Hello,

We sell robot and coding toys to families through our own web shop. We want a gesture-sensing humanoid toy robot for children from six. It should slide, turn, shuffle and dance on a table or smooth floor, and swing its arms as its legs move. It should talk and show expressions with its eyes. It obeys a hand held in front of its chest, or the infrared handset we already stock. Children should see the electronics at work in its chest, and be able to pose its head and arms by hand.

We expect to sell 60,000 a year at about 30 euros, so it has to leave the factory for 10 euros or less.

Each one travels by parcel in a tray of 280 x 190 x 100 mm inside, arms down, and should weigh no more than 400 g. Broken joints and dead batteries are what come back to us. Assume that a child holds the body and pulls or pushes with 20 N, in any direction, on the middle of a hand or on a foot. The head must take a twist of 0.34 N m. EN 71, with its 850 mm drops, and EN 62115 apply. Our returns desk must be able to reach the battery and the plugs with one small screwdriver.

It should cover at least 0.15 m/s and play for 90 minutes on a charge. It charges within five hours from any 5 V USB supply, through our micro-B lead, whose plug needs an opening of 8 x 3 mm.

The factory we have in mind moulds plastics and has its own toolroom. Around it are firms for sheet metal, castings, turned parts, wire and springs, rubber, foam, vacuum forming, printing and painting, circuit assembly and 3D printing.

Please tell us what you would propose.

Kind regards

## Design

**1. What a child's hands do to it**

The 20 N pull sets the joints' strength, not the robot's own 3 N of weight. With the palm 90 mm from the joint that spreads the arm, that joint's stop sees 20 x 0.09 = 1.8 N m. The elbow sees 1.2 N m. A pull at the toe, 50 mm ahead of the ankle, gives 1 N m. The head's 0.34 N m is given. Every joint therefore needs a solid stop or must slip.

**2. Drive the feet, not the joints**

A walking robot with four motors a leg needs eight. At 16.9 g each, the six extra motors alone would take the estimated 310 g to 411 g, over the limit before any gears, and the price rules them out too. A single wheeled base under fixed legs is cheaper still, but can't shuffle.

So each foot has one geared brushed motor, two driven wheels and a free toe roller. Run together, the feet slide the robot; opposed, they spin it. Pulsed in turn, they push one foot ahead of the other and swing the passive legs. There are no encoders; moves are timed.

**3. A gearbox that fits under an ankle**

The wheels are 20 mm across, so the axle is only 10 mm above the floor. Three equal stages would need a 37-tooth gear of module 0.5 on the axle. With its case wall that has a radius of 10.8 mm and would drag. Four stages (8:24, 10:26, 10:26, 10:25) give 50.7:1, and the case clears the floor by 1.5 mm.

- **Torque:** limited to 0.43 A, the motor gives about 0.6 mN m. Then 0.6 x 50.7 x 0.9⁴ = 20 mN m at the wheels. The tyres slip at about 1.5 N x 0.5 x 10 mm = 8 mN m, so a blocked foot skids before the motor stalls.
- **Speed:** 160 rpm gives 168 mm/s. That asks 8,100 rpm of a 13,000 rpm motor.
- **Materials:** the motor pinion is brass. The other gears are nylon and acetal by turns, in a closed acetal case. The last sits on the wheel axle, the rest on 2 mm steel pins.

**4. Legs that swing while the feet stay flat**

A plain hinged leg would tip its foot as it swings. A link behind each thigh makes a parallelogram, 49.5 mm between hip and knee, so the shin stays upright through ±10°. The foot turns on the shin by ±10°, and a sprung acetal plunger brings it back to level after a knock.

A fore-and-aft pull on the foot gives 20 x 0.0495 = 1 N m at the hip. A 4.4 mm peg on the thigh, 10 mm above the axis, meets the ends of a slot in the pelvis with 100 N, or 6.6 MPa in shear. Bending at its root governs and is still to be worked out.

One steel shaft carries both hips. A sideways 20 N at the sole, 134 mm below, bends it by 2.7 N m: 220 MPa at 5 mm diameter. At 4 mm it would be 430 MPa, about the yield of drawn bar.

**5. Arms that swing for free, and let go**

The same peg rocks a lever in the torso, whose upper fork turns a crank at the shoulder. The ratios 10/25.5 and 30.1/6.4 turn ±10° of hip into about ±18° of arm. A rocker between the two levers makes the legs oppose each other. Two arms of about 32 g, with their weight some 50 mm below the shoulder, ask 2 x 0.31 N x 50 mm x sin 18° x 1.84 = 18 mN m at the hips; one foot's grip gives up to 0.76 N x 49.5 mm = 38 mN m.

A child will lift an arm against this linkage. Keyed solid, the crank's 3 mm pin would see 1.8 N m / 6.4 mm = 280 N. A toothed clutch under a coil spring therefore slips at about 50 mN m. Its die-cast zinc axle runs in the torso wall and in a saddle about 14 mm further in.

**6. Joints posed by hand**

Neck, arm spread, elbow and wrist are moulded journals with squeezed O-rings for friction. Ratchets would click and wear; servos cost too much. The neck's lug meets its stop with 0.34 N m / 8 mm = 42 N, about 32 MPa in bending against roughly 40 for ABS.

**7. A torso to look into**

Chest and back are clear ABS, 1.5 mm thick. Acrylic would crack in the drops, and polycarbonate cracks round tight self-tapping screws, of which five bite into these shells. A blue inner housing hides cell and linkage and carries the board upright behind the chest.

A clear shell would pipe infrared from the emitters straight to the gesture receiver. A black bezel, closed down to the board, gives each its own tube. The tube narrows the receiver's view, so the handset has a second receiver below the bezel.

**8. Bought parts and wiring**

- Two 130 motors, and a protected 500 mAh lithium pouch with thermistor.
- A 20 mm speaker. A 28 mm one would need 18.6 mm between its axis and that of the head's screw (15.2 for its seat, 3.4 for the screw's well), and there are 17.4 mm.
- Micro-B socket, tactile switches, O-rings, pins, clips, and 38 identical 2 x 8 mm tapping screws.
- One pair of wires runs down each leg near the pivots, and five through the 9 mm neck bore. The arms have none.
- With both motors at their limit the draw is 1.15 A, 1.4 A at the peaks of speech, through a 2 A plug and a 1.5 A fuse. The charging lead holds the power switch open, so the robot can't run on it. Against dead batteries, the controller switches off when the robot lies idle or the cell runs low.

**Making**

- **Shells and limbs:** injection-moulded ABS halves that part along each limb, so two-plate moulds need no slides. Walls are about 1.5 mm, with draft on posts and faces. The silver thigh panels are painted.
- **Visor:** smoked polycarbonate, with pilot holes of 1.7 mm instead of 1.6.
- **Gears, cranks, levers, plungers:** moulded acetal or nylon. Tyres are moulded TPE.
- **Wheel axles, lever shaft, link pin:** headed from wire. The hip shaft is turned, and the motor pinions are turned and hobbed.
- **Shoulder axles:** die-cast zinc, parted along the axis so that groove and keyways need no slide.
- **Springs:** coiled stainless wire. **Boards:** reflowed FR4.

**Assembly and service**

1. Build each gearbox. Close the thigh round its link and the lead, then the shin, and last the foot round the gearbox.
2. Build each arm from the hand up, ending with clutch, spring and clip.
3. Lay cell and linkage in the housing, close it, and screw on the board.
4. Join the pelvis on its shafts, then add legs, thigh panels and hip screws.
5. Stand the housing on the pelvis, plug in the arms, and screw on the back.
6. Add the charging board and the closed head, plug the leads into the main board from the front, and fit the chest with three screws from behind.

Three screws open the chest and show every plug on the main board. Four more free the back and the housing, and release the cell.

**Check against the brief**

- **Tray:** met. About 250 mm high, 170 mm over straight arms and 82 mm deep, in 280 x 190 x 100 mm.
- **400 g:** met on an estimate of 310 g; to be weighed.
- **0.15 m/s:** met by calculation, 0.168 m/s, if the motor holds 8,100 rpm under load; its speed curve on a low cell has to be checked. To be tested on floors.
- **90 minutes:** not met in steady driving; to be tested in mixed play. It allows an average of 0.33 A; steady driving empties the cell in about an hour. The cell must grow to at least 0.5 A x 1.5 h = 0.75 Ah before release, and further if the motors prove to draw more; its room in the housing, its weight and its price have to be worked out. In the present outline it would be 6 x 1.5 = 9 mm thick and fill the space where its leads pass behind the arm levers, so they need another way out.
- **Five-hour charge:** met by calculation. 0.5 Ah at 0.15 A is 3.3 hours, about four with the taper. A cell of 0.75 Ah must be charged at 0.225 A to take no longer, a still larger one at proportionally more. The model still has the 0.5 Ah cell charged at 0.15 A; neither the larger cell nor its higher charging current is in it yet.
- **Micro-B opening:** met as drawn for 8 x 3 mm: 8.2 mm wide and 3.2 mm high, narrowing to 3.06 at the ends. Moulding tolerance can use up that 0.06 mm, so the ends must be opened slightly.
- **20 N on hands and feet:** to be tested. The weak spot is the spread stop, where one half of the upper arm takes the whole load; it is ribbed for that. Its stress at 1.8 N m must be calculated first, and its 2.2 mm wall thickened if that is too high.
- **Head twist:** to be tested; the neck's lug has little margin, and must grow wider than 4.2 mm if it yields.
- **Battery and plugs:** met, seven screws of one size; the eye board's plug, inside the head, takes an eighth.
- **EN 71 drops and EN 62115:** to be tested. The common free-cutting steel, 11SMnPb30, holds up to 0.35% lead, so the hip shaft is turned from the lead-free 11SMn30. The motor pinions' brass contains lead, so the pinions go to the chemical test too; if they fail, they need a lead-free brass.
- **10 euros:** not costed, so still open; all parts, the larger cell included, must be priced at 60,000 a year. Two motors without encoders, passive legs, hand-set arms, slide-free moulds and one tapping screw size serve it.
- **Gestures, handset, speech and eyes:** provided for, not yet shown; the software and the gesture range need working out. Each eye is switched separately, so it can blink and wink.

Two trade-offs remain. At the end of a stride one leg is 2.4 mm shorter, so the robot waddles by about 2.4°. And timed moves drift, so it won't hold an exact course.

design.py (build123d, millimetres) builds the pieces and their assembly, and ends with product, the parts list, where each made piece names the folder of its shop programs. Its other words: bodies: what moves as one, the first standing still; joins: how the copies of a body hold; joints: a tree, each at 0 in the pose drawn; stops: copies that meet at the end of a range; loops: pins that close a linkage; couples: gears, screws, belts and cables; followers: pushed along until they touch; rolls: how it runs on the floor; springs: their two ends; cables: drawn only; order: each copy with the way it comes from, and how far; show: about six seconds of the product at work; along: threaded on before the wire is fixed; yearly: how many are made in a year; spec: the ratings, loads, sizes and flows of such a product; drives: what moves each axis; tools: tool points with their payload. Part 1 of 3:

FILE: design.py
"""Gesture-sensing humanoid toy robot with a clear torso: moulded half shells, a geared motor in each foot
a parallelogram in each thigh, and a linkage in the torso that swings the arms against the legs."""

import math
from functools import cache

from build123d import *


# Every half shell is built lying on its seam: u and v run in the seam's plane, h rises along the mould's pull.
# Legs and arm links part sideways (u = y, v = z); head, torso, shoulders and hands part front from back (u = x, v = z).

WALL = 1.5
DRAFT = 1.0
BOSS_DRAFT, PRESS_DRAFT = 0.6, 0.55
SHUT_OFF = 4  # lean of a deep notch's sides, along which the halves of the mould shut on each other
PLAY = 0.3  # on the diameter of a free journal, and beside it
GRIP = 0.03  # interference of a pressed peg or pin; each is also knurled, or trapped by the next piece
LEAD_IN = 0.4  # chamfer at the mouth of a seat

THIGH_X, FOOT_X = 27.5, 29.5  # seams of the legs and of the feet
HIP, KNEE, ANKLE = (0, 134), (-7, 85), (0, 29)
LINK_OFFSET = (12, 2)  # from hip and knee to the leg link's eyes
HIP_SWING, ANKLE_SWING, NECK_TURN = 10, 10, 30  # shoulder clutches and wrists have no stops to break and turn all round
SHOULDER, SHOULDER_TILT = (32, 199), 18  # where the swing axis leaves the torso
SPREAD_AT, SPREAD_RANGE = (11, -2.5), (-2, 75)  # in the shoulder block
UPPER_ARM, FOREARM = 31.5, 33.5
ELBOW_RANGE = 80
ELBOW_BENT = {"left": 62, "right": 48}

# Skins. A row is one corner of the outline: (u, v) on the seam, (u, v) on the side face, and the length of its blend.
# A depth is the side face's height, or that at two values of v. A style says how the wall gets from seam to face:
# where its shoulder lies (inward, upward), how far that is blended (below, above), and how much of the face is crowned.
FACETED = (0.2, 0.74, 0.1, 0.18, 0.06)
ROUNDED = (0.12, 0.66, 0.55, 0.42, 0.2)
DOMED = (0.06, 0.62, 1, 0.5, 0.8)
TAB = (0.04, 0.62, 0.1, 0.1, 0.05)
RELIEF, SEAM = 0.4, 0.7  # depth of grooves and panels, and width of a false seam

FOOT_ROWS = [(-49.3, 2.2, -38, 4, 1), (29.8, 2.2, 20.5, 4, 1), (30.2, 11, 20.5, 11, 4), (28.5, 21, 19, 19, 4), (24, 29.2, 15.5, 24.5, 1.5),
             (-21, 28.8, -16, 22.5, 5), (-41.5, 23, -33, 18.5, 3), (-47.8, 15, -37, 12, 4)]
FOOT_DEPTH = ((3, 23.2), (27, 19.2))
FOOT_STYLE = (0.16, 0.76, 0.55, 0.5, 0.1)
FOOT_WALL, FOOT_LEDGE = 1.3, 0.6
FOOT_TIER_LINE = [(36, 22.5), (25, 22), (17, 13.5), (-18, 12.5), (-24, 17), (-56, 15.5)]
FOOT_BAND_LINE = [(36, 8.5), (21, 8.5), (18, 6.8), (-23, 6.8), (-29, 9.5), (-56, 8.5)]
HEEL_TAB_ROWS = [(23, 4, 23.5, 4.5, 0.5), (36, 4, 35.5, 4.5, 0.5), (36, 11.7, 35.5, 8, 0.5), (23, 11.7, 23.5, 8, 0.5)]
HEEL_TAB_DEPTH = 10.5
FOOT_SLOT = ((3, 9.5), (13, 9.5))
TOE_CAP_OUTLINE = [(-44, 18.5), (-29, 18.5), (-27, 32), (-44, 32)]
TOE_CAP_DEPTH = 15
INSTEP_ROWS = [(-22.5, 23, -21, 24, 1), (-7, 23, -8, 24, 1), (-7, 34.2, -8, 33.3, 1), (-21.5, 34.8, -20, 33.6, 6)]
INSTEP_DEPTH = 8.5
SKID_ROWS = [(24.4, 0.8, 25, 1.6, 0.6), (28, 0.8, 27.4, 1.6, 0.6), (29.2, 3.2, 28.2, 2.8, 0.3), (24, 3.2, 24.8, 2.8, 0.3)]
SKID_DEPTH = 8
FOOT_SCREWS = [(20.5, 23), (-38, 15.5)]

# A sprung plunger in the instep bears in a V on the shin's tongue and brings the sole back to level. Places are forward of the ankle's axis
CAM_ROOT, CAM_ANGLE, CAM_FLANK, CAM_WIDTH = 6.6, 52, 3.3, 5.5
NOSE, NOSE_ANGLE, DETENT_SIZE, DETENT_TAIL, DETENT_LIFT = 2, 33, (3.4, 5), 2.4, 1.5
DETENT_GUIDE, DETENT_FLANGE, DETENT_SEAT = (9.5, 11), (11.2, 12.1), (18.1, 19.2)
ANKLE_SPRING = (5, 0.6, 3.5, 8.7)  # outside, wire, coils, free length: 10 N, and 60 mN m toward level

SHIN_ROWS = [(-20.5, 35.1, -15.5, 36, 1), (21, 33.3, 16.5, 34.5, 1), (20.5, 51, 15, 51, 14), (10.5, 75.5, 5.5, 74, 2),
             (-17, 83.5, -14.5, 80, 1), (-24, 77, -19.5, 76, 1), (-18.5, 56, -14, 57, 12)]
SHIN_DEPTH = {True: ((35, 20), (78, 14.2)), False: ((35, 18.8), (78, 14.6))}  # outer half, inner half
SHIN_ARCH_ROWS = [(-26, 28, -25, 29, 1), (-8.5, 28, -9.5, 29, 1), (-8.5, 44, -9.5, 38, 1), (-26, 44.5, -25, 38.5, 1)]
SHIN_ARCH_DEPTH = {True: 15, False: 12.5}
SHIN_ARCH_NOTCH = [(-12, 34), (-8.7, 34), (-8.7, 42), (-12, 42)]  # leans the arch's rear edge, behind the foot's barrel
SHIN_GROOVES = [((0, 66), (-8, 58)), ((3.5, 61.5), (-8, 51.5)), ((7, 57), (-6.5, 45))]
SHIN_SCREWS = [(10, 49), (-10, 68.5)]
CALF_ROWS = [(-3, 69, -2, 70, 1), (9, 69, 8, 70, 1), (14.2, 80, 13.2, 80, 6), (13.6, 90, 12.6, 89, 1), (-3, 90.5, -2, 89.5, 1)]
CALF_DEPTH = 9.8

THIGH_ROWS = [(-24.5, 89.5, -21, 91.3, 1.5), (5, 94.5, 3, 95.8, 1.5), (11.5, 112, 7, 113, 8), (17.8, 132, 13, 132, 3), (16.5, 142.5, 11, 140, 4),
              (4, 148.8, 2.5, 145, 5), (-10, 147.3, -6.5, 143, 6), (-20.5, 118, -15.5, 118, 14)]
THIGH_DEPTH = {True: ((95, 13.6), (142, 9.4)), False: 10.5}
THIGH_CHEEK_ROWS = [(-23.2, 90.4, -20, 92, 1.5), (3.6, 95.2, 1.8, 96.8, 1.5), (9.2, 112, 5.4, 112, 4), (10.5, 126, 5.5, 119, 2), (-16.2, 127, -13, 121, 2), (-20, 112, -15.6, 111, 8)]
THIGH_CHEEK_DEPTH = ((95, 17), (122, 15))
THIGH_SCREWS = [(-3.5, 121), (-10, 104.5)]
KNEE_LIP, KNEE_LIP_DEPTH = [(-21.4, 91.4), (-19.5, 91.7), (-18.9, 86.4), (-20.7, 86.2)], 8.5
PELVIS_SWEEP = 15.5  # radius that the thigh keeps clear round the hip
PANEL_ROWS = [(-20.5, 97.5, -18, 99.7, 5), (-2.5, 97.8, -4.3, 100.1, 5), (5, 115, 2.3, 115.4, 6), (12.6, 135, 9.5, 134.6, 3),
              (4, 144.4, 3.2, 141.5, 4), (-6, 142.6, -4.2, 140, 4), (-15.2, 118, -12.6, 117.6, 10)]
PANEL_RISE, PANEL_WALL, PANEL_HOLE, PANEL_SLEEVE = 3, 1.3, 5.3, 7.5  # the hole is widened to pass the hip screw
PANEL_PEG, PANEL_PEG_LAND = 3, 1.1
PANEL_GROOVES = [((-1.5, 117.5), (-10, 115)), ((-3, 112.6), (-12.5, 109.6)), ((-4.5, 107.5), (-13.8, 104.5))]
PANEL_BORDER = (0.5, 4, 0.25)  # a groove round the face: how far in, its corners, its depth
PANEL_TAB_OUTLINE = [(2.3, 113.8), (4.8, 113), (7.7, 121.5), (5.3, 122.3)]
LINK_HALF_WIDTH, LINK_KNUCKLE_WIDTH, LINK_PIN, LINK_EYE, LINK_KNUCKLE = 6.5, 3.3, 4, 7.2, 9.2
LINK_RIB, CALF_PIN, CALF_PIN_LENGTH = 1.2, 3, 14

PELVIS_ROWS = [(-8, 122.5, -6, 127, 2), (8, 122.5, 6, 127, 2), (16.3, 129, 14.8, 131, 2), (16.3, 152.7, 14.8, 151.7, 1),
               (-16.3, 152.7, -14.8, 151.7, 1), (-16.3, 129, -14.8, 131, 2)]
PELVIS_DEPTH = 16.6
TAIL_ROWS, TAIL_DEPTH = [(14, 126, 14.3, 126.5, 0.3), (18, 126, 17.7, 126.5, 0.3), (18, 131.7, 17.7, 128.6, 0.3), (14, 131.7, 14.3, 128.6, 0.3)], 6.8
PELVIS_SCREWS = [(-7, 128.8), (7, 128.8)]
HIP_SHAFT, HIP_NECK, HIP_PEG, HIP_PEG_RADIUS, HIP_FLOOR, PELVIS_SEAT = 5, 3.4, 4.4, 10, 5.5, 4.5
HIP_SCREW_LENGTH, HIP_SCREW_FLANGE, HIP_THREAD_DEPTH, HIP_DRILL_DEPTH, TAP_DRILL = 4, (5, 0.5), 5.5, 7, 1.6  # M2
HIP_COLLAR, LINK_COLLAR = 6, (4.7, 1)  # they stop both presses
HIP_WIRE_AT, HIP_WIRE_HOLE = (-6.3, 136.4), 4.6  # passes the motor's plug
WIRE_SLOT_Y, WIRE_SLOT, LEVER_WAY = -9.6, 2.4, 6.15  # openings in the pelvis


def both_sides(rows):
    """An outline that is symmetric about u = 0, from its rows or corners on the right."""
    return rows + [tuple(-x if k in (0, 2) else x for k, x in enumerate(r)) for r in reversed(rows) if r[0]]


CHEST_ROWS = both_sides([(23.5, 158.5, 11, 175, 5), (32, 172, 19, 179.5, 7), (35.2, 187.9, 23, 188, 2.5), (27.5, 211.6, 19.5, 204, 2), (17, 214.4, 11, 205, 3)])
CHEST_DEPTH = {True: ((180, 24.5), (204, 23.4)), False: ((178, 21.8), (203, 24.6))}  # front, back
CHEST_STYLE = (0.06, 0.55, 0.3, 0.35, 0.12)
WAIST_ROWS = both_sides([(24.6, 149.3, 16.5, 150.8, 1), (24.6, 159, 15.5, 159, 3), (27.5, 184, 17, 180, 2)])
WAIST_DEPTH = {True: ((150, 19.2), (175, 22.4)), False: ((150, 18.8), (175, 19.6))}
WAIST_STYLE = (0.1, 0.72, 0.15, 0.2, 0.06)
COLLAR_ROWS = both_sides([(22.5, 198, 13, 200.5, 1), (21.5, 215.2, 12, 214, 2)])
COLLAR_DEPTH = ((202, 23.6), (214, 21.7))
TONGUE_OUTLINE = {True: both_sides([(6, 133), (12.3, 138), (12.3, 153)]), False: both_sides([(6.5, 136.5), (12.3, 144), (12.3, 153)])}
TONGUE_DEPTH = 18.2
# Sunk panels and lines of chest and back
TORSO_PANELS = {True: [both_sides(half) for half in ([(4, 152.6), (6.5, 159), (11.5, 160), (12.8, 164.7)], [(13.2, 165.8), (14.6, 168), (13.6, 169.8)], [(12.8, 170.9), (8.3, 177.4)],
                                                     [(4.5, 180), (6.5, 182.8)], [(3.8, 203.6), (5.6, 208.4)])],
                False: [both_sides(half) for half in ([(4.8, 159), (8, 166), (6, 170.4)], [(6.2, 171.6), (5.2, 175.4)], [(8.5, 179), (14, 189), (12.8, 191)], [(12, 192.2), (9, 197)])]}
TORSO_LINES = {True: [((7.5, 180.4), (17, 181)), ((18.5, 183), (21, 196)), ((5.5, 193.5), (10, 201.5)), ((9, 157), (13.5, 152.6))],
               False: [((9.5, 171), (16, 172)), ((2, 155.5), (12, 154)), ((18.5, 181), (21, 196))]}
BELT_SEAM = [(14.5, 152.4), (26, 152.4)]
FLANK_SEAMS = {True: [BELT_SEAM, [(10.5, 178.2), (36, 178.2)]],
               False: [BELT_SEAM, [(9, 166.6), (18, 166), (22.6, 164.7), (28.6, 168.4), (33, 169.4)], [(17.4, 164.4), (16, 160.6), (20.2, 158.4), (22.8, 158.4)], [(18.2, 169.8), (27, 170.2)], [(13.8, 192.2), (18, 193)]]}
BACK_VENTS = [((4.5, 182.8), (7.5, 188.8)), ((6.7, 181.8), (9.7, 187.8)), ((2.3, 183.8), (5.3, 189.8))]
TONGUE_PANEL = {True: both_sides([(7, 143.5), (9.5, 146), (7, 148.6)]), False: both_sides([(5, 139.3), (9.2, 145.5), (7.5, 148.8)])}
TORSO_SCREWS, EAR_SCREWS = [(16.5, 207), (-16.5, 207), (0, 144)], [(21.4, 165), (-21.4, 165)]
PORT_Z, PORT_PITCH, PORT, PORT_RING, EMITTER_HOOD = 187.5, 10.6, 5.8, 9.6, 8.4
BUTTON_Z = {"mode": 197.5, "power": 168}
BUTTON_OUTLINE = {"mode": both_sides([(3, -3), (3, 3)]), "power": both_sides([(2, -3.4), (3.9, 0), (2, 3.4)])}
BUTTON_TOP = {"mode": 24.6, "power": 22.6}
BUTTON_FLANGE = {"mode": 21.6, "power": 19.3}
BAR_ROWS = both_sides([(13, 198.6, 12.5, 200, 2), (17.2, 199.4, 15, 200.4, 1.5), (16.6, 203.4, 14.6, 202, 1.5)])
BAR_RISE, BAR_PEG, BAR_PEG_TIP, BAR_PEGS = 3, 2.6, 20.4, [(9, 201), (-9, 201)]
RECEIVER_ROOM, BEZEL_PEG, BEZEL_PEGS = (8.6, 5.8, 4.4), 2, [(16.2, 190), (-16.2, 190)]
SOCKET_X, SOCKET_SIZE, SOCKET_FLARE = 23.7, (7.5, 2.5, 5), 0.25  # micro-B USB receptacle
USB_Z, USB_THICK, USB_BODY, USB_EARS = 153.5, 1, (17.6, 23, 7.2), (19.1, 22.3, 11)  # its board: from x, to x, half width
USB_PADS = [(18.95, -5.8), (21.65, -5.8)]

HEAD_ROWS = {True: both_sides([(13.4, 212.5, 8, 213.6, 3), (16.8, 223, 10.5, 222, 8), (18.4, 245, 11.5, 237, 4), (0, 253.4, 0, 241, 9)]),
             False: both_sides([(13.4, 212.5, 6, 216.5, 3), (16.8, 223, 8, 222, 8), (18.4, 245, 7.5, 231.5, 4), (0, 253.4, 0, 234.5, 9)])}
HEAD_DEPTH = {True: ((216, 19.6), (238, 21.6)), False: ((216, 20.4), (232, 21.4))}
FACE_OUTLINE, FACE_BORDER = both_sides([(6.6, 215.8), (14.2, 231), (11.8, 240), (0, 231.4)]), 0.55  # the face is sunk, and its border deeper
TEMPLE_TOP, TEMPLE_DEPTH, HEAD_CREASE = 238, 10.5, 224
HEAD_SCREW, HEAD_PEGS = (0, 244.4), [(10.8, 217), (-10.8, 217)]
SOUND_AT, SOUND_HOLE = (0, 227), 1.7
NECK, NECK_BORE, NECK_FLANGE, NECK_LUG, NECK_FLOOR = 12, 9, 16, (2.1, 10.5), 211
NECK_RECESS = [(20, -1), (18.8, 14.6), (11.4, 20)]  # seen from above

SHOULDER_ROWS = [(0, -12.4, 0.9, -10.2, 1), (14.8, -10.4, 13, -7.8, 5), (22.2, -5.2, 19.4, -3.8, 2), (23, 3.5, 19.8, 3, 4), (21.4, 10.6, 18.8, 9.4, 2),
                 (13.3, 15.4, 12, 11.4, 1), (0, 14.2, 0.9, 11.4, 1.5)]
SHOULDER_DEPTH = 12.4
SHOULDER_STYLE = (0.3, 0.7, 0.3, 0.3, 0.04)
PAD_ROWS = [(1.9, -8.8, 3.1, -7.2, 1), (12, -6.7, 11.5, -5, 6), (18.2, -3.2, 16, -2.2, 1), (17.7, 8.5, 15.6, 6.8, 1), (10, 10.2, 10, 8.4, 6), (1.9, 10.2, 3.1, 8.5, 1)]
PAD_DEPTH = 13.9
SHOULDER_PEG = (7.5, 9)
BARREL, BARREL_HALF_LENGTH, STUB, SPREAD_JOURNAL = 13.6, 6.4, 12, 7

# Upper arm: v = 0 on the spread axis. Forearm: v = 0 on the elbow. Hand: v = 0 at the wrist, u outward.
BICEP_ROWS = [(-4, -28.5, -3.5, -27.3, 0.6), (11, -29.6, 7, -28.4, 1), (11, -16.5, 7, -18.5, 2), (7, -13.2, 4.5, -16, 1.5), (-7, -13.2, -4.5, -16, 1.5),
              (-11, -17, -7.5, -19, 2), (-10.6, -22.2, -7.3, -23.4, 0.6)]
BICEP_DEPTH = 10.8
BICEP_SEAMS = [[(-13, v), (-8, v)] for v in (-17.4, -19.8)]
BICEP_SCREW = (0, -19.2)
STUB_WALL, STUB_PEG = 2.2, (0, -9.5)
STUB_RIB, BICEP_RIB, BICEP_RIB_AT = 2, 1.2, 5.3  # one rib along the stub, and two that carry its walls on to the elbow's arch
FOREARM_ROWS = [(-8.8, -33.2, -5, -31.8, 1.5), (9, -33.2, 5, -31.8, 1.5), (12.2, -16, 7, -16, 9), (11, -1.8, 6.5, -3.6, 1), (-2.5, -2.6, -2, -4.2, 0.6),
                (-12.6, -11.2, -8.5, -11.8, 1.5), (-12, -22, -7.5, -22, 7)]
FOREARM_DEPTH = ((-31, 10.4), (-8, 11.9))
FOREARM_GROOVES = [((0, -18), (-6, -24)), ((1.5, -22.5), (-3.5, -27.5)), ((2.8, -26.8), (0, -29.6))]
FOREARM_SCREWS = [(0, -13), (0, -24.2)]
WRIST, WRIST_BORE, WRIST_FLANGE, WRIST_SEAT = 7, 4.2, 10, 3.1
HAND_ROWS = [(-8.2, -0.4, -4, -4, 3), (-9, -9, -4.5, -9, 3), (-0.4, -19.4, 2, -17.8, 3), (1.8, -28, 3.6, -27.5, 0.8), (3.7, -37, 5, -34, 1), (11, -35.5, 8.2, -33, 4),
             (14.3, -23, 10, -22.5, 4), (15.6, -13, 10.5, -13, 4), (8.2, -0.4, 5.2, -4, 3)]
HAND_DEPTH = ((-33, 9.2), (-8, 11.4))
HAND_STEP = [(-3, -21), (9.5, -21), (9.5, -27), (17, -27), (17, -39), (5.5, -39), (4.5, -25.5), (-3, -25.5)]  # sunk below the plate on the hand's back
KNUCKLE_AT, KNUCKLE = (6.8, -31.2), 7.6
HAND_PEGS = [(7, -22.5), (1, -7.5)]
THUMB_ROWS = [[(-5, -4.5, -6, -5.6, 1), (-10, -3.6, -10, -4.9, 2), (-19, -9, -17.4, -9.5, 1.5), (-16.6, -12.6, -16.4, -11.1, 1), (-5, -8.6, -6, -7.5, 1)],
              [(-18.6, -9.8, -17.4, -11, 1), (-18.8, -17, -17.6, -16.7, 2), (-15.4, -22.6, -15.2, -20.6, 1), (-12.8, -21, -14.2, -20.2, 1), (-14.4, -10.2, -15.6, -11.2, 1)]]
THUMB_DEPTHS = (7.8, 6.8)
FINGER_ROWS = [(0, -8.6, 0.9, -7.4, 1), (10, -9, 8.5, -7.7, 4), (16.5, -7.6, 11.5, -6.6, 2), (16.5, 7.6, 11.5, 6.6, 2), (10, 9, 8.5, 7.7, 4), (0, 8.6, 0.9, 7.4, 1)]
FINGER_DEPTH, FINGER_PITCH = 6.2, 4.2
FINGER_AT, FINGER_DROOP = (2.1, -30), 12
FINGER_NECK, FINGER_FLANGE, FINGER_ROOT, FINGER_ROOT_THICK = 5, 8, 2.1, 4

# Hinges: cap diameter, the cap's face, the tongue's diameter, half width and neck, the trunnion
HINGES = {"ankle": (23, 24, 12.8, 13, 8, 7), "knee": (17, 17.3, 12.8, 7, 8, 7), "elbow": (15, 11.8, 11.2, 6.4, 6.8, 6)}
THROAT_MOUTH = 2.4  # how far inside a barrel the chamfers of its throat begin
RING_CORD, RING_SQUEEZED = 1.5, 1.2  # greased friction rings of the joints that are set by hand

# Screws for plastics, their posts and wells
SCREW, SCREW_LENGTH, SCREW_HEAD, PILOT, SCREW_HOLE = 2, 8, (3.8, 1.66), 1.6, 2.3
VISOR_PILOT = 1.7  # wider in polycarbonate, which cracks round a tight screw
POST, SPIGOT, WELL, WELL_BORE, WELL_FLOOR, DOWEL = 4.4, 3.4, 6.7, 4.3, 2.6, 2.2
EAR_POST, EAR_SPIGOT = 5.2, 4

# Arm linkage in the blue housing
HOUSING_X, HOUSING_Z, HOUSING_DEPTH = 17.5, (152.9, 203.2), {True: 8, False: 16}
HOUSING_SCREWS = [(20.8, 179), (-20.8, 179)]
HOUSING_FEET, HOUSING_TONGUE, CELL_NOTCH = 9, 6.4, (186.7, 189.3, 8.8)
LEVER_X, LEVER_Z, LEVER_THICK, LEVER_SHAFT, LEVER_SHAFT_LENGTH = 12, 169.5, 2.4, 3, 32
ROCKER_Z, ROCKER_THICK, ROCKER_PIN, ROCKER_ARM = 154.8, 3.4, 3, (2.4, 1.4)
CRANK_JOURNAL, CRANK_FLANGE, CRANK_RADIUS, CRANK_PIN, CRANK_FACE, CRANK_PIN_END = 9, 15.6, 6.4, 3, 3.9, 19.8
CRANK_WEB, CRANK_WEB_END = 6.4, 14
SHOULDER_AXLE, AXLE_KEY, AXLE_KEY_FLOOR, AXLE_SQUARE, AXLE_PLAY = 5.4, 1.6, 2.1, 7, 0.15
KEY_PLAY = (0.06, 0.15)  # beside each key of the slip ring, and under its tip
AXLE_HEAD, AXLE_HEAD_AT, AXLE_HEAD_RIB = (10, 18.8), (1.75, 3.4), 6.5
AXLE_TIP, AXLE_COLLAR_END, AXLE_END, SADDLE = 4, 13.3, 17.3, (7.2, 13.6, 16.9)
CLIP_AT, CLIP_GROOVE, CLIP, CLIP_THICK = 11.6, 4, 9, 0.7  # DIN 6799
SLIP_RING, SLIP_RING_END, SLIP_TEETH, SLIP_TOOTH = 8.4, 6.6, 12, 0.35
SLIP_SPRING = (7.8, 0.7, 2.5, 9.7)  # 11 N; the clutch slips at about 50 mN m, with the spring still 0.8 off solid

# Foot drive: module 0.5, 8:24, 10:26, 10:26, 10:25
MODULE, PINION_SHIFT, BACKLASH, CENTRE_PLAY = 0.5, 0.35, 0.06, 0.05
STAGES = [(10, 25), (10, 26), (10, 26), (8, 24)]  # from the wheels back to the motor
PINION_LENGTH, PINION_BORE, PINION_LEAD_IN = 5.4, 2, 0.3  # pressed flush with the shaft's end
STAGE_ANGLES = [163, 180, 180, 180]
AXLE_AT, AXLE, TYRE, RIM, WHEEL_X, WHEEL_WIDTH, WHEEL_FLOOR = (14, 10), 2, 20, 16, 12.7, 4.8, 1
GEAR_SEAT, AXLE_COLLAR = 2.3, (3, 0.6)
GEAR_PLANES, GEAR_WIDTH = [5, 8, 10.4, 12.5], 1.8
GATE_RADIUS, GATE_TRACK, GATE_RELIEF = 4.4, 2.4, 0.4  # where the wheel of a compound gear is gated, and the groove in the lid that clears the gate's vestige
OUTPUT_BAY = 14.6
CASE_H, CASE_WALL, LID_FLAT, LID_STEP, LID_TOP, MOTOR_FACE = (3.5, 10.1), 1.2, 11.7, 13.3, 15.9, 8.9
CASE_SCREWS = [(-12.6, 23.1), (9.5, 21.7)]
GEAR_PINS = [(0.8, 10), (2.8, 14), (8.9, 8)]  # where each starts, and its length
ROLLER_AT, ROLLER, ROLLER_WIDTH, ROLLER_PIN_LENGTH = (-39, 5), 10, 10, 20
MOTOR, MOTOR_FLATS, MOTOR_BODY, MOTOR_CAP, MOTOR_BOSS, MOTOR_SHAFT, MOTOR_TERMINAL = 20.1, 15.1, 25, 5, 6.1, 9, 6.6

# Boards, cell and speaker
BOARD_H, BOARD_THICK = 10, 1.2
BOARD_OUTLINE = both_sides([(13, 156), (17.5, 163), (17.5, 170), (20, 174), (20, 203.5), (12.5, 203.5), (11.5, 206)])
BOARD_SCREWS, BOARD_RESTS = [(8, 177.5), (-8, 177.5)], [(9, 199), (-9, 199), (0, 161)]
SWITCH_HEIGHT, SWITCH_TRAVEL, PLUNGER = 9.5, 0.25, 3.5
EYE_H, EYE_THICK, EYE_OUTLINE = 9.5, 1, both_sides([(9, 220.6), (12, 226), (12, 239.4)])
EYE_SCREWS = [(0, 236.4), (0, 230)]
CELL_SIZE, CELL_Z, CELL_BOARD, CELL_PLAY = (25, 37, 6), 160.2, 4, 0.4
FOAM_SIZE, FOAM_SQUEEZED, FOAM_Z, FOAM_POST = (10, 10, 4), 2.8, 186.5, 11
SPEAKER, SPEAKER_H, SPEAKER_TERMINAL = 20, 13.5, 6.15
MOTOR_PLUG, USB_PLUG, HEAD_PLUG, EYE_PLUG = (14.2, 166.6), (16.7, 177), (13, 198.5), (0, 224)  # JST SH of 2, 3, 5 and 3 ways, 1 A
CELL_PLUG, CELL_PITCH = (-13.8, 197), 2  # JST PH, 2 A
PLUG_H, WIRE, CELL_WIRE = 12.7, 0.7, 1  # 28 and 24 AWG, UL 1571


def turn(point, angle, about=(0, 0)):
    c, s = math.cos(math.radians(angle)), math.sin(math.radians(angle))
    return about[0] + point[0] * c - point[1] * s, about[1] + point[0] * s + point[1] * c


def shifted(point, by):
    return point[0] + by[0], point[1] + by[1]


def depth_at(depth, v):
    if not isinstance(depth, tuple):
        return depth
    (v0, h0), (v1, h1) = depth
    return h0 + (h1 - h0) * (v - v0) / (v1 - v0)


def inward(points):
    """At each corner of an outline, the move that takes both of its edges inward by 1."""
    way = math.copysign(1, sum(a[0] * b[1] - a[1] * b[0] for a, b in zip(points, points[1:] + points[:1])))
    normals = [Vector(a[1] - b[1], b[0] - a[0]).normalized() * way for a, b in zip(points, points[1:] + points[:1])]
    return [(m + n) / (1 + m.dot(n)) for m, n in zip(normals[-1:] + normals, normals)]


def spans(shares, count):
    """Straight runs and blends along a chain of corners, each as its control points (corner, share of the way to the next)."""
    runs = []
    for k, (start, end) in enumerate(shares):
        if start + end < 0.999:
            runs.append([(k, start), (k, 1 - end)])
        if k + 1 < count or len(shares) == count:
            runs.append([(k, 1 - end), (k, 1), ((k + 1) % count, shares[(k + 1) % len(shares)][0])])
    return runs


def skin(rows, depth, style=FACETED, wall=0.0, base=0.0):
    """A half body lofted from its seam to its side face, with every edge blended. With wall: the room inside it."""
    lean, knee, below, above, crown = style
    rim, face = [r[:2] for r in rows], [r[2:4] for r in rows]
    belt = [(a[0] + lean * (b[0] - a[0]), a[1] + lean * (b[1] - a[1])) for a, b in zip(rim, face)]
    rings = [[], [], []]
    for a, b, c, ma, mb, mc in zip(rim, belt, face, inward(rim), inward(belt), inward(face)):
        low, top = depth_at(base, a[1]), depth_at(depth, c[1])
        run = (Vector(c) - Vector(a)).dot(ma.normalized()) / ma.length
        first, second = math.atan2(run * lean, knee * (top - low)), math.atan2(run * (1 - lean), (1 - knee) * (top - low))
        mitre = wall / math.cos((second - first) / 2)
        a = Vector(a) + ma * (wall / math.cos(first))
        b = Vector(b) + mb * (mitre * math.cos((first + second) / 2))
        c = Vector(c) + mc * (wall * math.tan(math.pi / 4 - second / 2))
        rings[0].append(a + Vector(0, 0, depth_at(base, a.Y)))
        rings[1].append(b + Vector(0, 0, low + knee * (top - low) - mitre * math.sin((first + second) / 2)))
        rings[2].append(c + Vector(0, 0, depth_at(depth, c.Y) - wall))
    middle = sum(rings[2], Vector()) / len(rows)
    rings.append([p + (middle - p) * crown for p in rings[2]])
    shares = []
    for a, b in zip(rows, rows[1:] + rows[:1]):
        length = max(math.dist(a[:2], b[:2]), a[4] + b[4])
        length = a[4] + b[4] if a[4] + b[4] > 0.85 * length else length
        shares.append((a[4] / length, b[4] / length))

    def point(ring, corner):
        (i, s), (k, t) = ring, corner
        a, b = (r[k] + (r[(k + 1) % len(r)] - r[k]) * t for r in rings[i:i + 2])
        return a + (b - a) * s

    around, upward = spans(shares, len(rows)), spans([(0, below), (above, above), (1, 0)], 3)[:-1]
    faces = [Face.make_bezier_surface([[point(r, c) for c in run] for r in rise]) for run in around for rise in upward]
    for ring in ((0, 0), (2, 1)):
        faces.append(Face(Wire([Edge.make_bezier(*(point(ring, c) for c in run)) for run in around])))
    return Solid(Shell(faces)).fix()


def peg(at, d, h0, h1, draft=DRAFT):
    """A round form, d across at h0, that narrows toward h1 by its draft (or widens, if that is negative)."""
    plane, length = Plane((*at, h0), x_dir=(0.6, 0.8, 0), z_dir=(0, 0, math.copysign(1, h1 - h0))), abs(h1 - h0)
    return Solid.make_cone(d / 2, d / 2 - length * math.tan(math.radians(draft)), length, plane) if draft else Solid.make_cylinder(d / 2, length, plane)


def inset(points, by):
    return [(p[0] + m.X * by, p[1] + m.Y * by) for p, m in zip(points, inward(points))]


def prism(points, h0, h1, draft=DRAFT, radius=0.0):
    """An outline at h0 with rounded corners, drawn to h1 with its draft."""
    wires = []
    for h, by in ((h0, 0), (h1, abs(h1 - h0) * math.tan(math.radians(draft)))):
        wire = Wire.make_polygon([(*p, h) for p in inset(points, by)])
        wires.append(wire.fillet_2d(radius - by, wire.vertices()) if radius else wire)
    return Solid.make_loft(wires, ruled=True)


def notch(points, deep):
    """A window that is open to the seam and flares toward it, from its outline at the deep end."""
    return prism(points, deep, 0, -SHUT_OFF)


def eased(room, wall=WALL, floor=-1):
    """A room whose floor is rounded into its walls. floor: -1 for its upper end, 0 for its lower."""
    return room.fillet(wall / 2, room.faces().sort_by(Axis.Z)[floor].edges())


def box(u0, u1, v0, v1):
    return [(u0, v0), (u1, v0), (u1, v1), (u0, v1)]


def strip(a, b, width):
    angle = math.degrees(math.atan2(b[1] - a[1], b[0] - a[0]))
    return [turn(p, angle, a) for p in box(0, math.dist(a, b), -width / 2, width / 2)]


def band(points, width):
    """The outline of a stripe along a chain of points."""
    ways = [(Vector(b) - Vector(a)).normalized().rotate(Axis.Z, 90) for a, b in zip(points, points[1:])]
    moves = [(m + n) / (1 + m.dot(n)) * width / 2 for m, n in zip(ways[:1] + ways, ways + ways[-1:])]
    return [(u + s * m.X, v + s * m.Y) for s in (1, -1) for (u, v), m in list(zip(points, moves))[::s]]


def turned(profile, at=(0, 0)):
    """A profile (radius, h) revolved about the pull."""
    outline = Face(Wire.make_polygon([(at[0] + 0.6 * r, at[1] + 0.8 * r, h) for r, h in profile]))
    return Solid.revolve(outline, 360, Axis((*at, 0), (0, 0, 1)))


def socket_hole(at, d, mouth, end, draft=BOSS_DRAFT):
    """A hole for a pin or peg: d across behind the lead-in at its mouth, and narrower by its draft toward its end."""
    way, r = math.copysign(1, end - mouth), d / 2
    return turned([(0, mouth - 0.05 * way), (r + LEAD_IN + 0.05, mouth - 0.05 * way), (r, mouth + LEAD_IN * way),
                   (r - (abs(end - mouth) - LEAD_IN) * math.tan(math.radians(draft)), end), (0, end)], at)


def ramp(half, edge, way):
    """Eases a wall's edge at the seam, where a friction ring slides onto it. way: the side of the wall that the ring lies on."""
    return prism(box(-half, half, edge - LEAD_IN * way, edge + 1.4 * way), 0, 2, 15)


def lying(profile, at, angle):
    """The upper half of a profile (along, radius) revolved about an axis in the seam, through at and at that angle to u."""
    outline = Face(Wire.make_polygon([turn(p, angle, at) for p in [(profile[0][0], 0), *profile, (profile[-1][0], 0)]]))
    return Solid.revolve(outline, 180, Axis((*at, 0), (*turn((1, 0), angle), 0)))


def half_bore(d, start, end, at, angle):
    return lying([(start, d / 2), (end, d / 2)], at, angle)


def raised(depth, by):
    return tuple((v, h + by) for v, h in depth)


def grooves(lines, depth, width=1.3):
    """Grooves with sloping sides in a side face."""
    slope = depth_at(depth, 1) - depth_at(depth, 0)
    face = Plane((0, 0, depth_at(depth, 0)), x_dir=(1, 0, 0), z_dir=(0, -slope, 1))
    stretch = math.hypot(1, slope)
    return [face * prism(strip((a[0], a[1] * stretch), (b[0], b[1] * stretch), width - 0.3), -RELIEF, 0.6, -20, 0.4) for a, b in lines]


def seams(lines):
    """Blades along the pull. What is left of them outside a sunk skin cuts false seams across a curved wall."""
    return Compound([prism(band(line, SEAM), -0.1, 27, -BOSS_DRAFT) for line in lines])


def flipped(part):
    """The same half on the other side of the seam."""
    return mirror(part, Plane.XY)


# A screwed seam: one half has posts with spigots, the other has wells that take the spigots and the screws' heads.
def bosses(places, screwed, start=0.0):
    return [peg(at, WELL if screwed else POST, start, 30, -BOSS_DRAFT) for at in places]


def spigots(places, d=SPIGOT, root=0.0, long=0.8):
    return [turned([(0, root + 0.5), (d / 2, root + 0.5), (d / 2 - 0.02, root - long + 0.3), (d / 2 - 0.2, root - long), (0, root - long)], at) for at in places]


def pilot(at, mouth, end, d=PILOT):
    """A cored hole for a screw that cuts its own thread."""
    way = math.copysign(1, end - mouth)
    return peg(at, d + 0.06, mouth - 0.2 * way, end, BOSS_DRAFT)


def screw_ways(places, screwed, deep=6.0, d=PILOT):
    if screwed:
        seat, hole, head = SPIGOT / 2 + 0.03, SCREW_HOLE / 2, WELL_BORE / 2
        return [turned([(0, -0.05), (seat + 0.35, -0.05), (seat, 0.3), (seat, 0.9), (hole, 0.9), (hole + 0.02, WELL_FLOOR), (head, WELL_FLOOR), (head + 0.3, 30), (0, 30)], at) for at in places]
    return [pilot(at, -1.2, deep, d) for at in places]


def dowels(places):
    return [turned([(0, 0.5), (DOWEL / 2, 0.5), (DOWEL / 2, -1.9), (DOWEL / 2 - 0.3, -2.3), (0, -2.3)], at) for at in places]


def dowel_holes(places, deep=4.0):
    r = DOWEL / 2 + 0.1
    return [turned([(0, -0.05), (r + 0.25, -0.05), (r, 0.25), (r - deep / 100, deep), (0, deep)], at) for at in places]


# A hinge: the lower link has a barrel with a cap and a trunnion on each side, the upper link an arch and a hollow tongue.
def barrel(name, at):
    """Outside and room of the barrel, with the ring that is sunk into its cap."""
    r, h = HINGES[name][0] / 2, HINGES[name][1]
    outside = [(0, 0), (r + h * 0.016, 0), (r, h - 0.2 * r), (0.84 * r, h), (0.64 * r, h), (0.58 * r, h - 1.3), (0.44 * r, h - 1.3), (0.38 * r, h - 0.5), (0, h - 0.3)]
    return turned(outside, at), peg(at, 2 * (r - WALL + h * 0.016), 0, h - 2.8, 0.9)


def trunnion(name, at, friction):
    """The trunnion, with a shoulder or a seat for a friction ring, and the hole that cores it."""
    _, h, _, half, _, d = HINGES[name]
    tip, seat = half - 2.8, half + RING_SQUEEZED
    step = [(d / 2, seat), (d / 2 + 1.6, seat), (d / 2 + 1.7, h - 2.3)] if friction else [(d / 2, half + PLAY), (d / 2 + 0.7, half + PLAY), (d / 2 + 0.8, h - 2.3)]
    return turned([(0, tip), (d / 2 - 0.4, tip), (d / 2 - 0.06, tip + 0.5), *step, (0, h - 2.3)], at), peg(at, d - 2.6, tip - 1, h - 2, BOSS_DRAFT)


def throat(name, at, low, high):
    """The notch in the barrel, whose sides stop the tongue's neck at both angles."""
    cap, _, _, half, neck, _ = HINGES[name]
    side, reach = neck / 2 + 0.05, cap / 2 + 2
    corners = [((side, 0), low), ((side, reach), low), ((0, reach + 3), (low + high) / 2), ((-side, reach), high), ((-side, 0), high)]
    return prism([turn(p, angle, at) for p, angle in corners], 0, half + PLAY)


def throat_mouth(name, at, low, high):
    """Tapered chamfers on the outer edges of a deep throat, so that these lean as a notch's sides do and the stop faces stay."""
    cap, _, _, half, neck, _ = HINGES[name]
    side, root = neck / 2 - 1, cap / 2 - THROAT_MOUTH
    corners = [((side, root), low), ((side + 4, root + 4), low), ((0, cap), (low + high) / 2), ((-side - 4, root + 4), high), ((-side, root), high)]
    return prism([turn(p, angle, at) for p, angle in corners], 0, half + PLAY, SHUT_OFF - DRAFT)


def arch(name, at, wall=0.0):
    return peg(at, HINGES[name][0] + 1.4 + 2 * wall, 0, 25, -DRAFT)


def tongue(name, at, offset=0.0, wired=True):
    """Solids and hollows of the tongue. A wired one is open to its link and has a notch for the wires."""
    cap, _, d, half, neck, pin = HINGES[name]
    h, u, v = half + offset, *at
    solids = [peg(at, d, 0, h), prism(box(u - neck / 2, u + neck / 2, v + 1, v + cap / 2 + 2), 0, h) & arch(name, at, WALL / 2)]
    side = neck / 2 - WALL
    hollows = [peg(at, d - 2 * WALL, 0, h - WALL), prism(box(u - side, u + side, v + 1, v + cap / 2 + (3.5 if wired else 0)), 0, h - WALL), peg(at, pin + 0.2, h - 2, h + 1, 0)]
    return solids, hollows + [prism(box(u - 1.8, u + 1.8, v - d / 2 - 1, v), 0, 2)] * wired


def gear_centres():
    """The axle, the three compound gears and the motor."""
    centres = [AXLE_AT]
    for teeth, angle in zip(STAGES, STAGE_ANGLES):
        centres.append(turn((MODULE * sum(teeth) / 2 + CENTRE_PLAY, 0), angle, centres[-1]))
    return centres


GEARS = gear_centres()
LINK_TOP, LINK_BOTTOM = shifted(HIP, LINK_OFFSET), shifted(KNEE, LINK_OFFSET)
LINK_LENGTH = math.dist(HIP, KNEE)
LINK_LEAN = -math.degrees(math.atan2(HIP[0] - KNEE[0], HIP[1] - KNEE[1]))
HIP_PEG_AT = shifted(HIP, (0, HIP_PEG_RADIUS))
PIN_BOSS = AXLE + 2 * CASE_WALL
OUTPUT_GEAR = (GEAR_PLANES[0] - 0.1, GEAR_PLANES[1] - 0.6)
HIP_SHOULDER, HIP_END = THIGH_X + HIP_FLOOR - PLAY, THIGH_X + HIP_FLOOR + WALL + 0.2
LINK_PIN_HALF = THIGH_X + LINK_HALF_WIDTH


# ---- Legs

@cache
def foot_body():
    """The foot in its three tiers, with heel tab, toe cap, instep and ankle barrel. The barrel's wall runs on through the instep and braces the stop."""
    def below(line):
        return prism(line + [(-56, -3), (36, -3)], 0, 27)

    def tier(region, step):
        return skin(FOOT_ROWS, FOOT_DEPTH, FOOT_STYLE, -step * FOOT_LEDGE) & region

    shell, room = barrel("ankle", ANKLE)
    with BuildPart() as foot:
        add(skin(FOOT_ROWS, FOOT_DEPTH, FOOT_STYLE))
        add(tier(prism(TOE_CAP_OUTLINE, 0, TOE_CAP_DEPTH), 0.5))
        add(tier(below(FOOT_TIER_LINE) - prism(strip(*FOOT_SLOT, SEAM), 15, 28, -DRAFT), 1))
        add(tier(below(FOOT_BAND_LINE) + skin(HEEL_TAB_ROWS, HEEL_TAB_DEPTH, TAB), 2))
        add([shell, skin(INSTEP_ROWS, INSTEP_DEPTH)])
        add(skin(SKID_ROWS, SKID_DEPTH))  # catches the robot when it rocks back over its wheels
        add([way("ankle", ANKLE, -ANKLE_SWING, ANKLE_SWING) for way in (throat, throat_mouth)], mode=Mode.SUBTRACT)
        # windows in the sole for the wheels and the roller
        add(notch(box(AXLE_AT[0] - 8.8, AXLE_AT[0] + 8.8, -2, 5.2), WHEEL_X + WHEEL_WIDTH + 0.6), mode=Mode.SUBTRACT)
        add(notch(box(ROLLER_AT[0] - 5.5, ROLLER_AT[0] + 5.5, -2, 4.9), ROLLER_WIDTH / 2 + 0.6), mode=Mode.SUBTRACT)
    return foot.part, skin(FOOT_ROWS, FOOT_DEPTH, FOOT_STYLE, FOOT_WALL) + [room, skin(INSTEP_ROWS, INSTEP_DEPTH, wall=FOOT_WALL) - peg(ANKLE, HINGES["ankle"][0] + 1, 0, 20, -BOSS_DRAFT)]


def ahead(near, far, half):
    """A box in front of the ankle's axis, as high above it as below."""
    return [shifted(p, ANKLE) for p in box(-far, -near, -half, half)]


def foot_half(geared, screwed):
    """geared: the half on the gear lid's side, which takes the lid's two pin bosses; the other holds the motor's tail and the case."""
    outside, room = foot_body()
    seats = [(GEARS[2], LID_TOP, PIN_BOSS, 18.1), (GEARS[3], LID_TOP, PIN_BOSS, 18.1)] if geared else [
        (GEARS[2], -CASE_H[0], PIN_BOSS, 17), (GEARS[4], MOTOR_BODY - MOTOR_FACE, MOTOR_BOSS, 19)]
    pin, core = trunnion("ankle", ANKLE, friction=False)
    (high, wide), coil = DETENT_SIZE, ANKLE_SPRING[0] / 2 + PLAY
    ribs = [prism([shifted(p, (0, 0.6)) for p in ahead(*span, 3.5)], 0, 30, -BOSS_DRAFT) for span in (DETENT_GUIDE, DETENT_SEAT)]  # guide the plunger
    ribs.append(prism([shifted(p, (0, -2.3)) for p in ahead(DETENT_SEAT[0] + 0.5, DETENT_SEAT[1] + 7, 0.6)], 0, 30, -BOSS_DRAFT))  # braces the spring's seat
    ways = [prism(ahead(DETENT_GUIDE[0] - 1, DETENT_GUIDE[1] + 1, high / 2 + 0.08), 0, wide / 2 + 0.15, BOSS_DRAFT), prism(ahead(DETENT_GUIDE[1] - 0.04, DETENT_SEAT[0] - 1, coil), 0, coil),
            prism(ahead(DETENT_SEAT[0] - 0.5, DETENT_SEAT[1] + 0.5, DETENT_TAIL / 2 + 0.08), 0, DETENT_TAIL / 2 + 0.2, BOSS_DRAFT)]
    with BuildPart() as half:
        add(outside)
        add(room - [*bosses(FOOT_SCREWS, screwed), *ribs, peg(ROLLER_AT, POST + 0.4, ROLLER_WIDTH / 2 + PLAY, 30, -BOSS_DRAFT),
                    *(peg(at, d + 2.7, max(h + 0.05, 0), 30, -BOSS_DRAFT) for at, h, d, _ in seats)], mode=Mode.SUBTRACT)
        add([pin, *spigots(FOOT_SCREWS * (not screwed)), *(peg(at, d + 2.6, 0.5, h + 0.05, BOSS_DRAFT) for at, h, d, _ in seats if h < 0)])
        add([core, *ways, *screw_ways(FOOT_SCREWS, screwed, 12), socket_hole(ROLLER_AT, AXLE + 0.15, ROLLER_WIDTH / 2 + PLAY, ROLLER_PIN_LENGTH / 2 + PLAY),
             peg(ROLLER_AT, 1.4, ROLLER_PIN_LENGTH / 2, 16, BOSS_DRAFT), *(socket_hole(at, d + 0.1, h + 0.05, end) for at, h, d, end in seats)], mode=Mode.SUBTRACT)
    return half.part


def make_ankle_plunger():
    """Drawn about the ankle's axis. Its flange stops it at the guide while the foot is off, and its tail carries the spring."""
    (high, wide), r, lean = DETENT_SIZE, NOSE / 2, math.radians(NOSE_ANGLE)
    centre, tail = CAM_ROOT + r / math.sin(math.radians(CAM_ANGLE)), DETENT_TAIL / 2
    flank = (r * math.sin(lean) - centre, r * math.cos(lean))
    side = [flank, (flank[0] - (high / 2 - flank[1]) / math.tan(lean), high / 2), (-DETENT_FLANGE[0], high / 2), (-DETENT_FLANGE[0], wide / 2), (-DETENT_FLANGE[1], wide / 2), (-DETENT_FLANGE[1], tail / 2)]
    with BuildPart() as plunger:
        with BuildSketch():
            with BuildLine():
                Polyline(*side, *((u, -v) for u, v in reversed(side)))
                ThreePointArc((flank[0], -flank[1]), (r - centre, 0), flank)
            make_face()
        extrude(amount=wide / 2, taper=BOSS_DRAFT)
        add(prism(box(PLAY - DETENT_SEAT[1], 0.5 - DETENT_FLANGE[1], -tail, tail), 0, tail, BOSS_DRAFT))
        mirror(about=Plane.XY)
    return plunger.part


def coil_spring(sizes, fitted):
    with BuildPart() as spring:
        with BuildSketch():
            Circle(sizes[0] / 2)
            Circle(sizes[0] / 2 - sizes[1], mode=Mode.SUBTRACT)
        extrude(amount=fitted)
    return spring.part


def make_ankle_spring():
    return coil_spring(ANKLE_SPRING, DETENT_SEAT[0] - DETENT_FLANGE[1])


def ankle_cam():
    """The V on the front of the shin's tongue."""
    lobe = turn((CAM_FLANK, 0), 180 - CAM_ANGLE, (-CAM_ROOT, 0))
    side = [lobe, shifted(lobe, (0.4, 0.8)), (-3.8, 4.3), (-5.4, 1.5)]
    return prism([shifted(p, ANKLE) for p in [(-CAM_ROOT, 0), *side, *((u, -v) for u, v in reversed(side))]], 0, CAM_WIDTH, BOSS_DRAFT)


@cache
def shin_half(outer):
    depth = SHIN_DEPTH[outer]
    shell, barrel_room = barrel("knee", KNEE)
    pin, core = trunnion("knee", KNEE, friction=False)
    solids, hollows = tongue("ankle", ANKLE, (FOOT_X - THIGH_X) * (1 if outer else -1))
    u, v = LINK_BOTTOM
    seat = LINK_KNUCKLE_WIDTH + 0.2
    room = skin(SHIN_ROWS, depth, wall=WALL) + [eased(barrel_room), skin(CALF_ROWS, CALF_DEPTH, wall=WALL)]
    hollows[:2] = map(eased, hollows[:2])
    with BuildPart() as half:
        add([skin(SHIN_ROWS, depth), shell, skin(CALF_ROWS, CALF_DEPTH)])
        add(arch("ankle", ANKLE), mode=Mode.SUBTRACT)
        add(room - [arch("ankle", ANKLE, WALL), *bosses(SHIN_SCREWS, not outer), peg(LINK_BOTTOM, CALF_PIN + 2.6, seat, 20, -BOSS_DRAFT)], mode=Mode.SUBTRACT)
        add(skin(SHIN_ARCH_ROWS, SHIN_ARCH_DEPTH[outer], ROUNDED), mode=Mode.SUBTRACT)
        add([*(way("knee", KNEE, -HIP_SWING - 3, HIP_SWING + 3) for way in (throat, throat_mouth)), prism(box(u - 9, u + 6, v - 1, v + 8), 0, seat),
             notch(SHIN_ARCH_NOTCH, 0.8 * SHIN_ARCH_DEPTH[outer])], mode=Mode.SUBTRACT)
        add([pin, *solids, ankle_cam(), *spigots(SHIN_SCREWS * outer)])
        add([core, *hollows, socket_hole(LINK_BOTTOM, CALF_PIN + 0.11, seat, CALF_PIN_LENGTH / 2 + PLAY), *screw_ways(SHIN_SCREWS, not outer, 12), *grooves(SHIN_GROOVES * outer, depth)], mode=Mode.SUBTRACT)
    return half.part


def along_link(points):
    return [turn(p, LINK_LEAN, LINK_BOTTOM) for p in points]

@cache
def thigh_half(outer):
    depth = THIGH_DEPTH[outer]
    solids, hollows = tongue("knee", KNEE)
    outside, room = skin(THIGH_ROWS, depth) + prism(KNEE_LIP, 0, KNEE_LIP_DEPTH, DRAFT, 0.5), skin(THIGH_ROWS, depth, wall=WALL)
    if outer:
        outside += prism(PANEL_TAB_OUTLINE, 9, depth_at(depth, PANEL_TAB_OUTLINE[0][1]) + 1)
        room -= peg(HIP, PANEL_SLEEVE + 2.3, 0, 20, -BOSS_DRAFT)
        r, well = HIP_SHAFT / 2 + 0.1, PANEL_SLEEVE / 2
        holes = [turned([(0, -1), (r, -1), (r + 0.07, HIP_FLOOR), (well, HIP_FLOOR), (well + 0.1, 15), (0, 15)], HIP)]
    else:
        outside += [skin(THIGH_CHEEK_ROWS, THIGH_CHEEK_DEPTH) - peg(HIP, 2 * PELVIS_SWEEP, 0, 20, -DRAFT),
                    turned([(0, 6), (HIP_PEG / 2 + 0.08, 6), (HIP_PEG / 2 - 0.02, THIGH_X - LEVER_X), (HIP_PEG / 2 - 0.4, THIGH_X - LEVER_X + 0.5), (0, THIGH_X - LEVER_X + 0.5)], HIP_PEG_AT)]
        room += skin(THIGH_CHEEK_ROWS, THIGH_CHEEK_DEPTH, wall=WALL + 0.2) - peg(HIP, 2 * (PELVIS_SWEEP + WALL), 0, 20, -DRAFT)
        room -= peg(HIP, HIP_SHAFT + 3, 0, 20, -BOSS_DRAFT)
        holes = [peg(HIP, HIP_SHAFT + 0.2, 11, -1, -BOSS_DRAFT), peg(HIP_WIRE_AT, HIP_WIRE_HOLE, 5, 15, 0), prism(box(LINK_TOP[0] - 4, 25, LINK_TOP[1] - 6, LINK_TOP[1] + 13), 0, 15)]
    with BuildPart() as half:
        add(outside)
        add(arch("knee", KNEE), mode=Mode.SUBTRACT)
        add(room - [arch("knee", KNEE, WALL), *bosses(THIGH_SCREWS, outer)], mode=Mode.SUBTRACT)
        add(prism(along_link(box(-4.6, 15, 0, LINK_LENGTH + 6.6)), 0, LINK_HALF_WIDTH + PLAY), mode=Mode.SUBTRACT)  # the leg link lies in the open back
        add([*solids, *spigots(THIGH_SCREWS * (not outer))])
        add([*hollows, *holes, *screw_ways(THIGH_SCREWS, outer, 9)], mode=Mode.SUBTRACT)
    return half.part


@cache
def thigh_panel():
    """Its sleeve is pressed into the thigh's well under the hip screw, which so retains both panel and leg. The sleeve and a diamond pin locate it."""
    base = THIGH_DEPTH[True]
    top, face, (edge, corner, deep) = raised(base, PANEL_RISE), [row[2:4] for row in PANEL_ROWS], PANEL_BORDER
    at = THIGH_SCREWS[1]
    tip, root = depth_at(base, at[1]) - PANEL_PEG, depth_at(top, at[1]) - 0.9
    well, lean = WELL_BORE + 0.6 * (tip - WELL_FLOOR) / (30 - WELL_FLOOR), math.degrees(math.atan2(HIP[1] - at[1], HIP[0] - at[0]))

    def spigot(at, d, tip, root):
        return turned([(0, tip), (d / 2 - LEAD_IN, tip), (d / 2, tip + LEAD_IN), (d / 2 + (root - tip) * math.tan(math.radians(BOSS_DRAFT)), root), (0, root)], at)

    with BuildPart() as panel:
        add(skin(PANEL_ROWS, top, ROUNDED, base=base))
        add(prism(inset(face, edge), 9, 18, -DRAFT, corner) - [prism(inset(face, edge + SEAM), 9, 18, DRAFT, corner - SEAM), skin(PANEL_ROWS, top, ROUNDED, deep, base)], mode=Mode.SUBTRACT)
        add(skin(PANEL_ROWS, top, ROUNDED, PANEL_WALL, base), mode=Mode.SUBTRACT)
        add(spigot(HIP, PANEL_SLEEVE + GRIP, HIP_FLOOR, depth_at(top, HIP[1]) - 0.7))
        # a diamond pin in the lower screw's well clocks the panel: it grips across the line to the hip, and is free along it
        add(spigot(at, well + 2 * GRIP, tip, root) & prism([turn(p, lean, at) for p in box(-PANEL_PEG_LAND / 2, PANEL_PEG_LAND / 2, -well, well)], root, tip, BOSS_DRAFT))
        add([peg(HIP, PANEL_HOLE, HIP_FLOOR + WALL, 16, -BOSS_DRAFT), peg(HIP, HIP_NECK + 0.25, 0, 10, 0), prism(inset(PANEL_TAB_OUTLINE, -0.3), 9, 18), *grooves(PANEL_GROOVES, top, 1.9)], mode=Mode.SUBTRACT)
    return panel.part


def make_leg_link():
    """Drawn upright from its lower eye. It closes the back of the thigh and keeps the shin parallel to the pelvis."""
    top = (0, LINK_LENGTH)
    with BuildPart() as link:
        add([peg((0, 0), LINK_KNUCKLE, 0, LINK_KNUCKLE_WIDTH), prism([(-1, 2), (2.6, 2), (3.1, 16), (0.6, 16)], 0, LINK_KNUCKLE_WIDTH),
             prism(box(1.2, 3.3, 13, LINK_LENGTH - 1), 0, LINK_HALF_WIDTH, BOSS_DRAFT), peg(top, LINK_EYE, 0, LINK_HALF_WIDTH, BOSS_DRAFT)])
        add(prism(box(-2, 2, 3, LINK_LENGTH - 2), 0, LINK_RIB))  # against buckling
        add([peg(at, d + 0.2, 0, 10, -BOSS_DRAFT) for at, d in (((0, 0), CALF_PIN), (top, LINK_PIN))], mode=Mode.SUBTRACT)
        mirror(about=Plane.XY)
    return link.part


def pelvis_half(screwed):
    """The steel hip shaft and link pin are knurled into the tapered seats of one half, up to their collars, and slide through the screwed one.
    The motor's lead is laid into a slot that is open to the side and the top."""
    collar, seat = THIGH_X - THIGH_DEPTH[False] - PLAY / 2, PELVIS_DEPTH - PELVIS_SEAT + 0.2 * screwed
    shafts = ((HIP, HIP_SHAFT), (LINK_TOP, LINK_PIN))
    reach = HIP_SWING - math.degrees((PLAY / 2 - 0.05) / HIP_PEG_RADIUS)
    ends = [turn((0, HIP_PEG_RADIUS), angle, HIP) for angle in (-reach, reach)]
    (u, v), front, rear = HIP_WIRE_AT, WIRE_SLOT_Y - WIRE_SLOT / 2, WIRE_SLOT_Y + WIRE_SLOT / 2
    slot = [(front, 155), (front, v - 2.2), (u + 1.3, v - 2.2), (u + 1.3, v + 2), (rear, v + 4), (rear, 155)]
    with BuildPart() as half:
        add([skin(PELVIS_ROWS, PELVIS_DEPTH), peg(HIP, HIP_SHAFT + 2.4, 14, collar)])
        add(skin(PELVIS_ROWS, PELVIS_DEPTH, wall=-RELIEF) & skin(TAIL_ROWS, TAIL_DEPTH, TAB))
        add(skin(PELVIS_ROWS, PELVIS_DEPTH, wall=WALL) - [*bosses(PELVIS_SCREWS, screwed), *(peg(at, d + 2.6, seat, 30, -BOSS_DRAFT) for at, d in shafts)], mode=Mode.SUBTRACT)
        add([socket_hole(at, d + 0.1 * screwed, seat, collar + 0.1, -BOSS_DRAFT if screwed else PRESS_DRAFT) for at, d in shafts], mode=Mode.SUBTRACT)
        if not screwed:
            add(spigots(PELVIS_SCREWS))
        with BuildSketch(Plane.XY.offset(PELVIS_DEPTH - WALL - 1)):  # the ends of this slot stop the thigh's peg
            with BuildLine() as way:
                ThreePointArc(ends[0], HIP_PEG_AT, ends[1])
            SlotArc(way.wire(), HIP_PEG + PLAY)
        extrude(amount=4, mode=Mode.SUBTRACT)
        tie = (0, TORSO_SCREWS[2][1])
        add([*screw_ways(PELVIS_SCREWS, screwed, 12), prism(slot, 12.4, 20, -DRAFT, 0.6), notch(box(-LEVER_WAY, LEVER_WAY, 149, 155), PELVIS_DEPTH - WALL - 0.2),
             half_bore(WELL + 0.5, 12, 20, tie, 0), half_bore(POST + 0.5, -20, -13.5, tie, 0)], mode=Mode.SUBTRACT)
    return half.part


def revolved(profile):
    with BuildPart() as part:
        with BuildSketch(Plane.XZ):
            with BuildLine():
                Polyline(*profile, close=True)
            make_face()
        revolve(axis=Axis.Z)
    return part.part


def make_hip_shaft():
    """Carries both thighs. The panels turn on its necks, and an M2 screw is locked in each end."""
    r, neck, seat = HIP_SHAFT / 2, HIP_NECK / 2, PELVIS_DEPTH - PELVIS_SEAT
    thread, drilled = HIP_END - HIP_THREAD_DEPTH, HIP_END - HIP_DRILL_DEPTH
    half = [(HIP_COLLAR / 2, seat), (r, seat), (r, HIP_SHOULDER - 0.3), (r - 0.3, HIP_SHOULDER), (neck, HIP_SHOULDER), (neck, HIP_END - 0.15), (neck - 0.15, HIP_END),
            (SCREW / 2, HIP_END), (SCREW / 2, thread), (TAP_DRILL / 2, thread), (TAP_DRILL / 2, drilled), (0, drilled - 0.3 * TAP_DRILL)]
    return revolved(half + [(x, -h) for x, h in reversed(half)])


def wire_pin(d, half, upset=()):
    """Profile of a length of wire with chamfered ends, and with what is upset between them."""
    return [(0, -half), (d / 2 - 0.3, -half), (d / 2, 0.4 - half), *upset, (d / 2, half - 0.4), (d / 2 - 0.3, half), (0, half)]


def link_pin_profile():
    (d, thick), r, seat = LINK_COLLAR, LINK_PIN / 2, PELVIS_SEAT - PELVIS_DEPTH
    return wire_pin(LINK_PIN, LINK_PIN_HALF, [(r, seat), (d / 2 + 0.2, seat), (d / 2 + 0.2, seat + thick), (r, seat + thick)])


def make_link_pin():
    return revolved(link_pin_profile())


# ---- Foot drive

def tip_radius(teeth, shift):
    """Pinions are shifted out and have their tips shortened."""
    return MODULE * (teeth / 2 + shift + (0.75 if shift > 0 else 1))
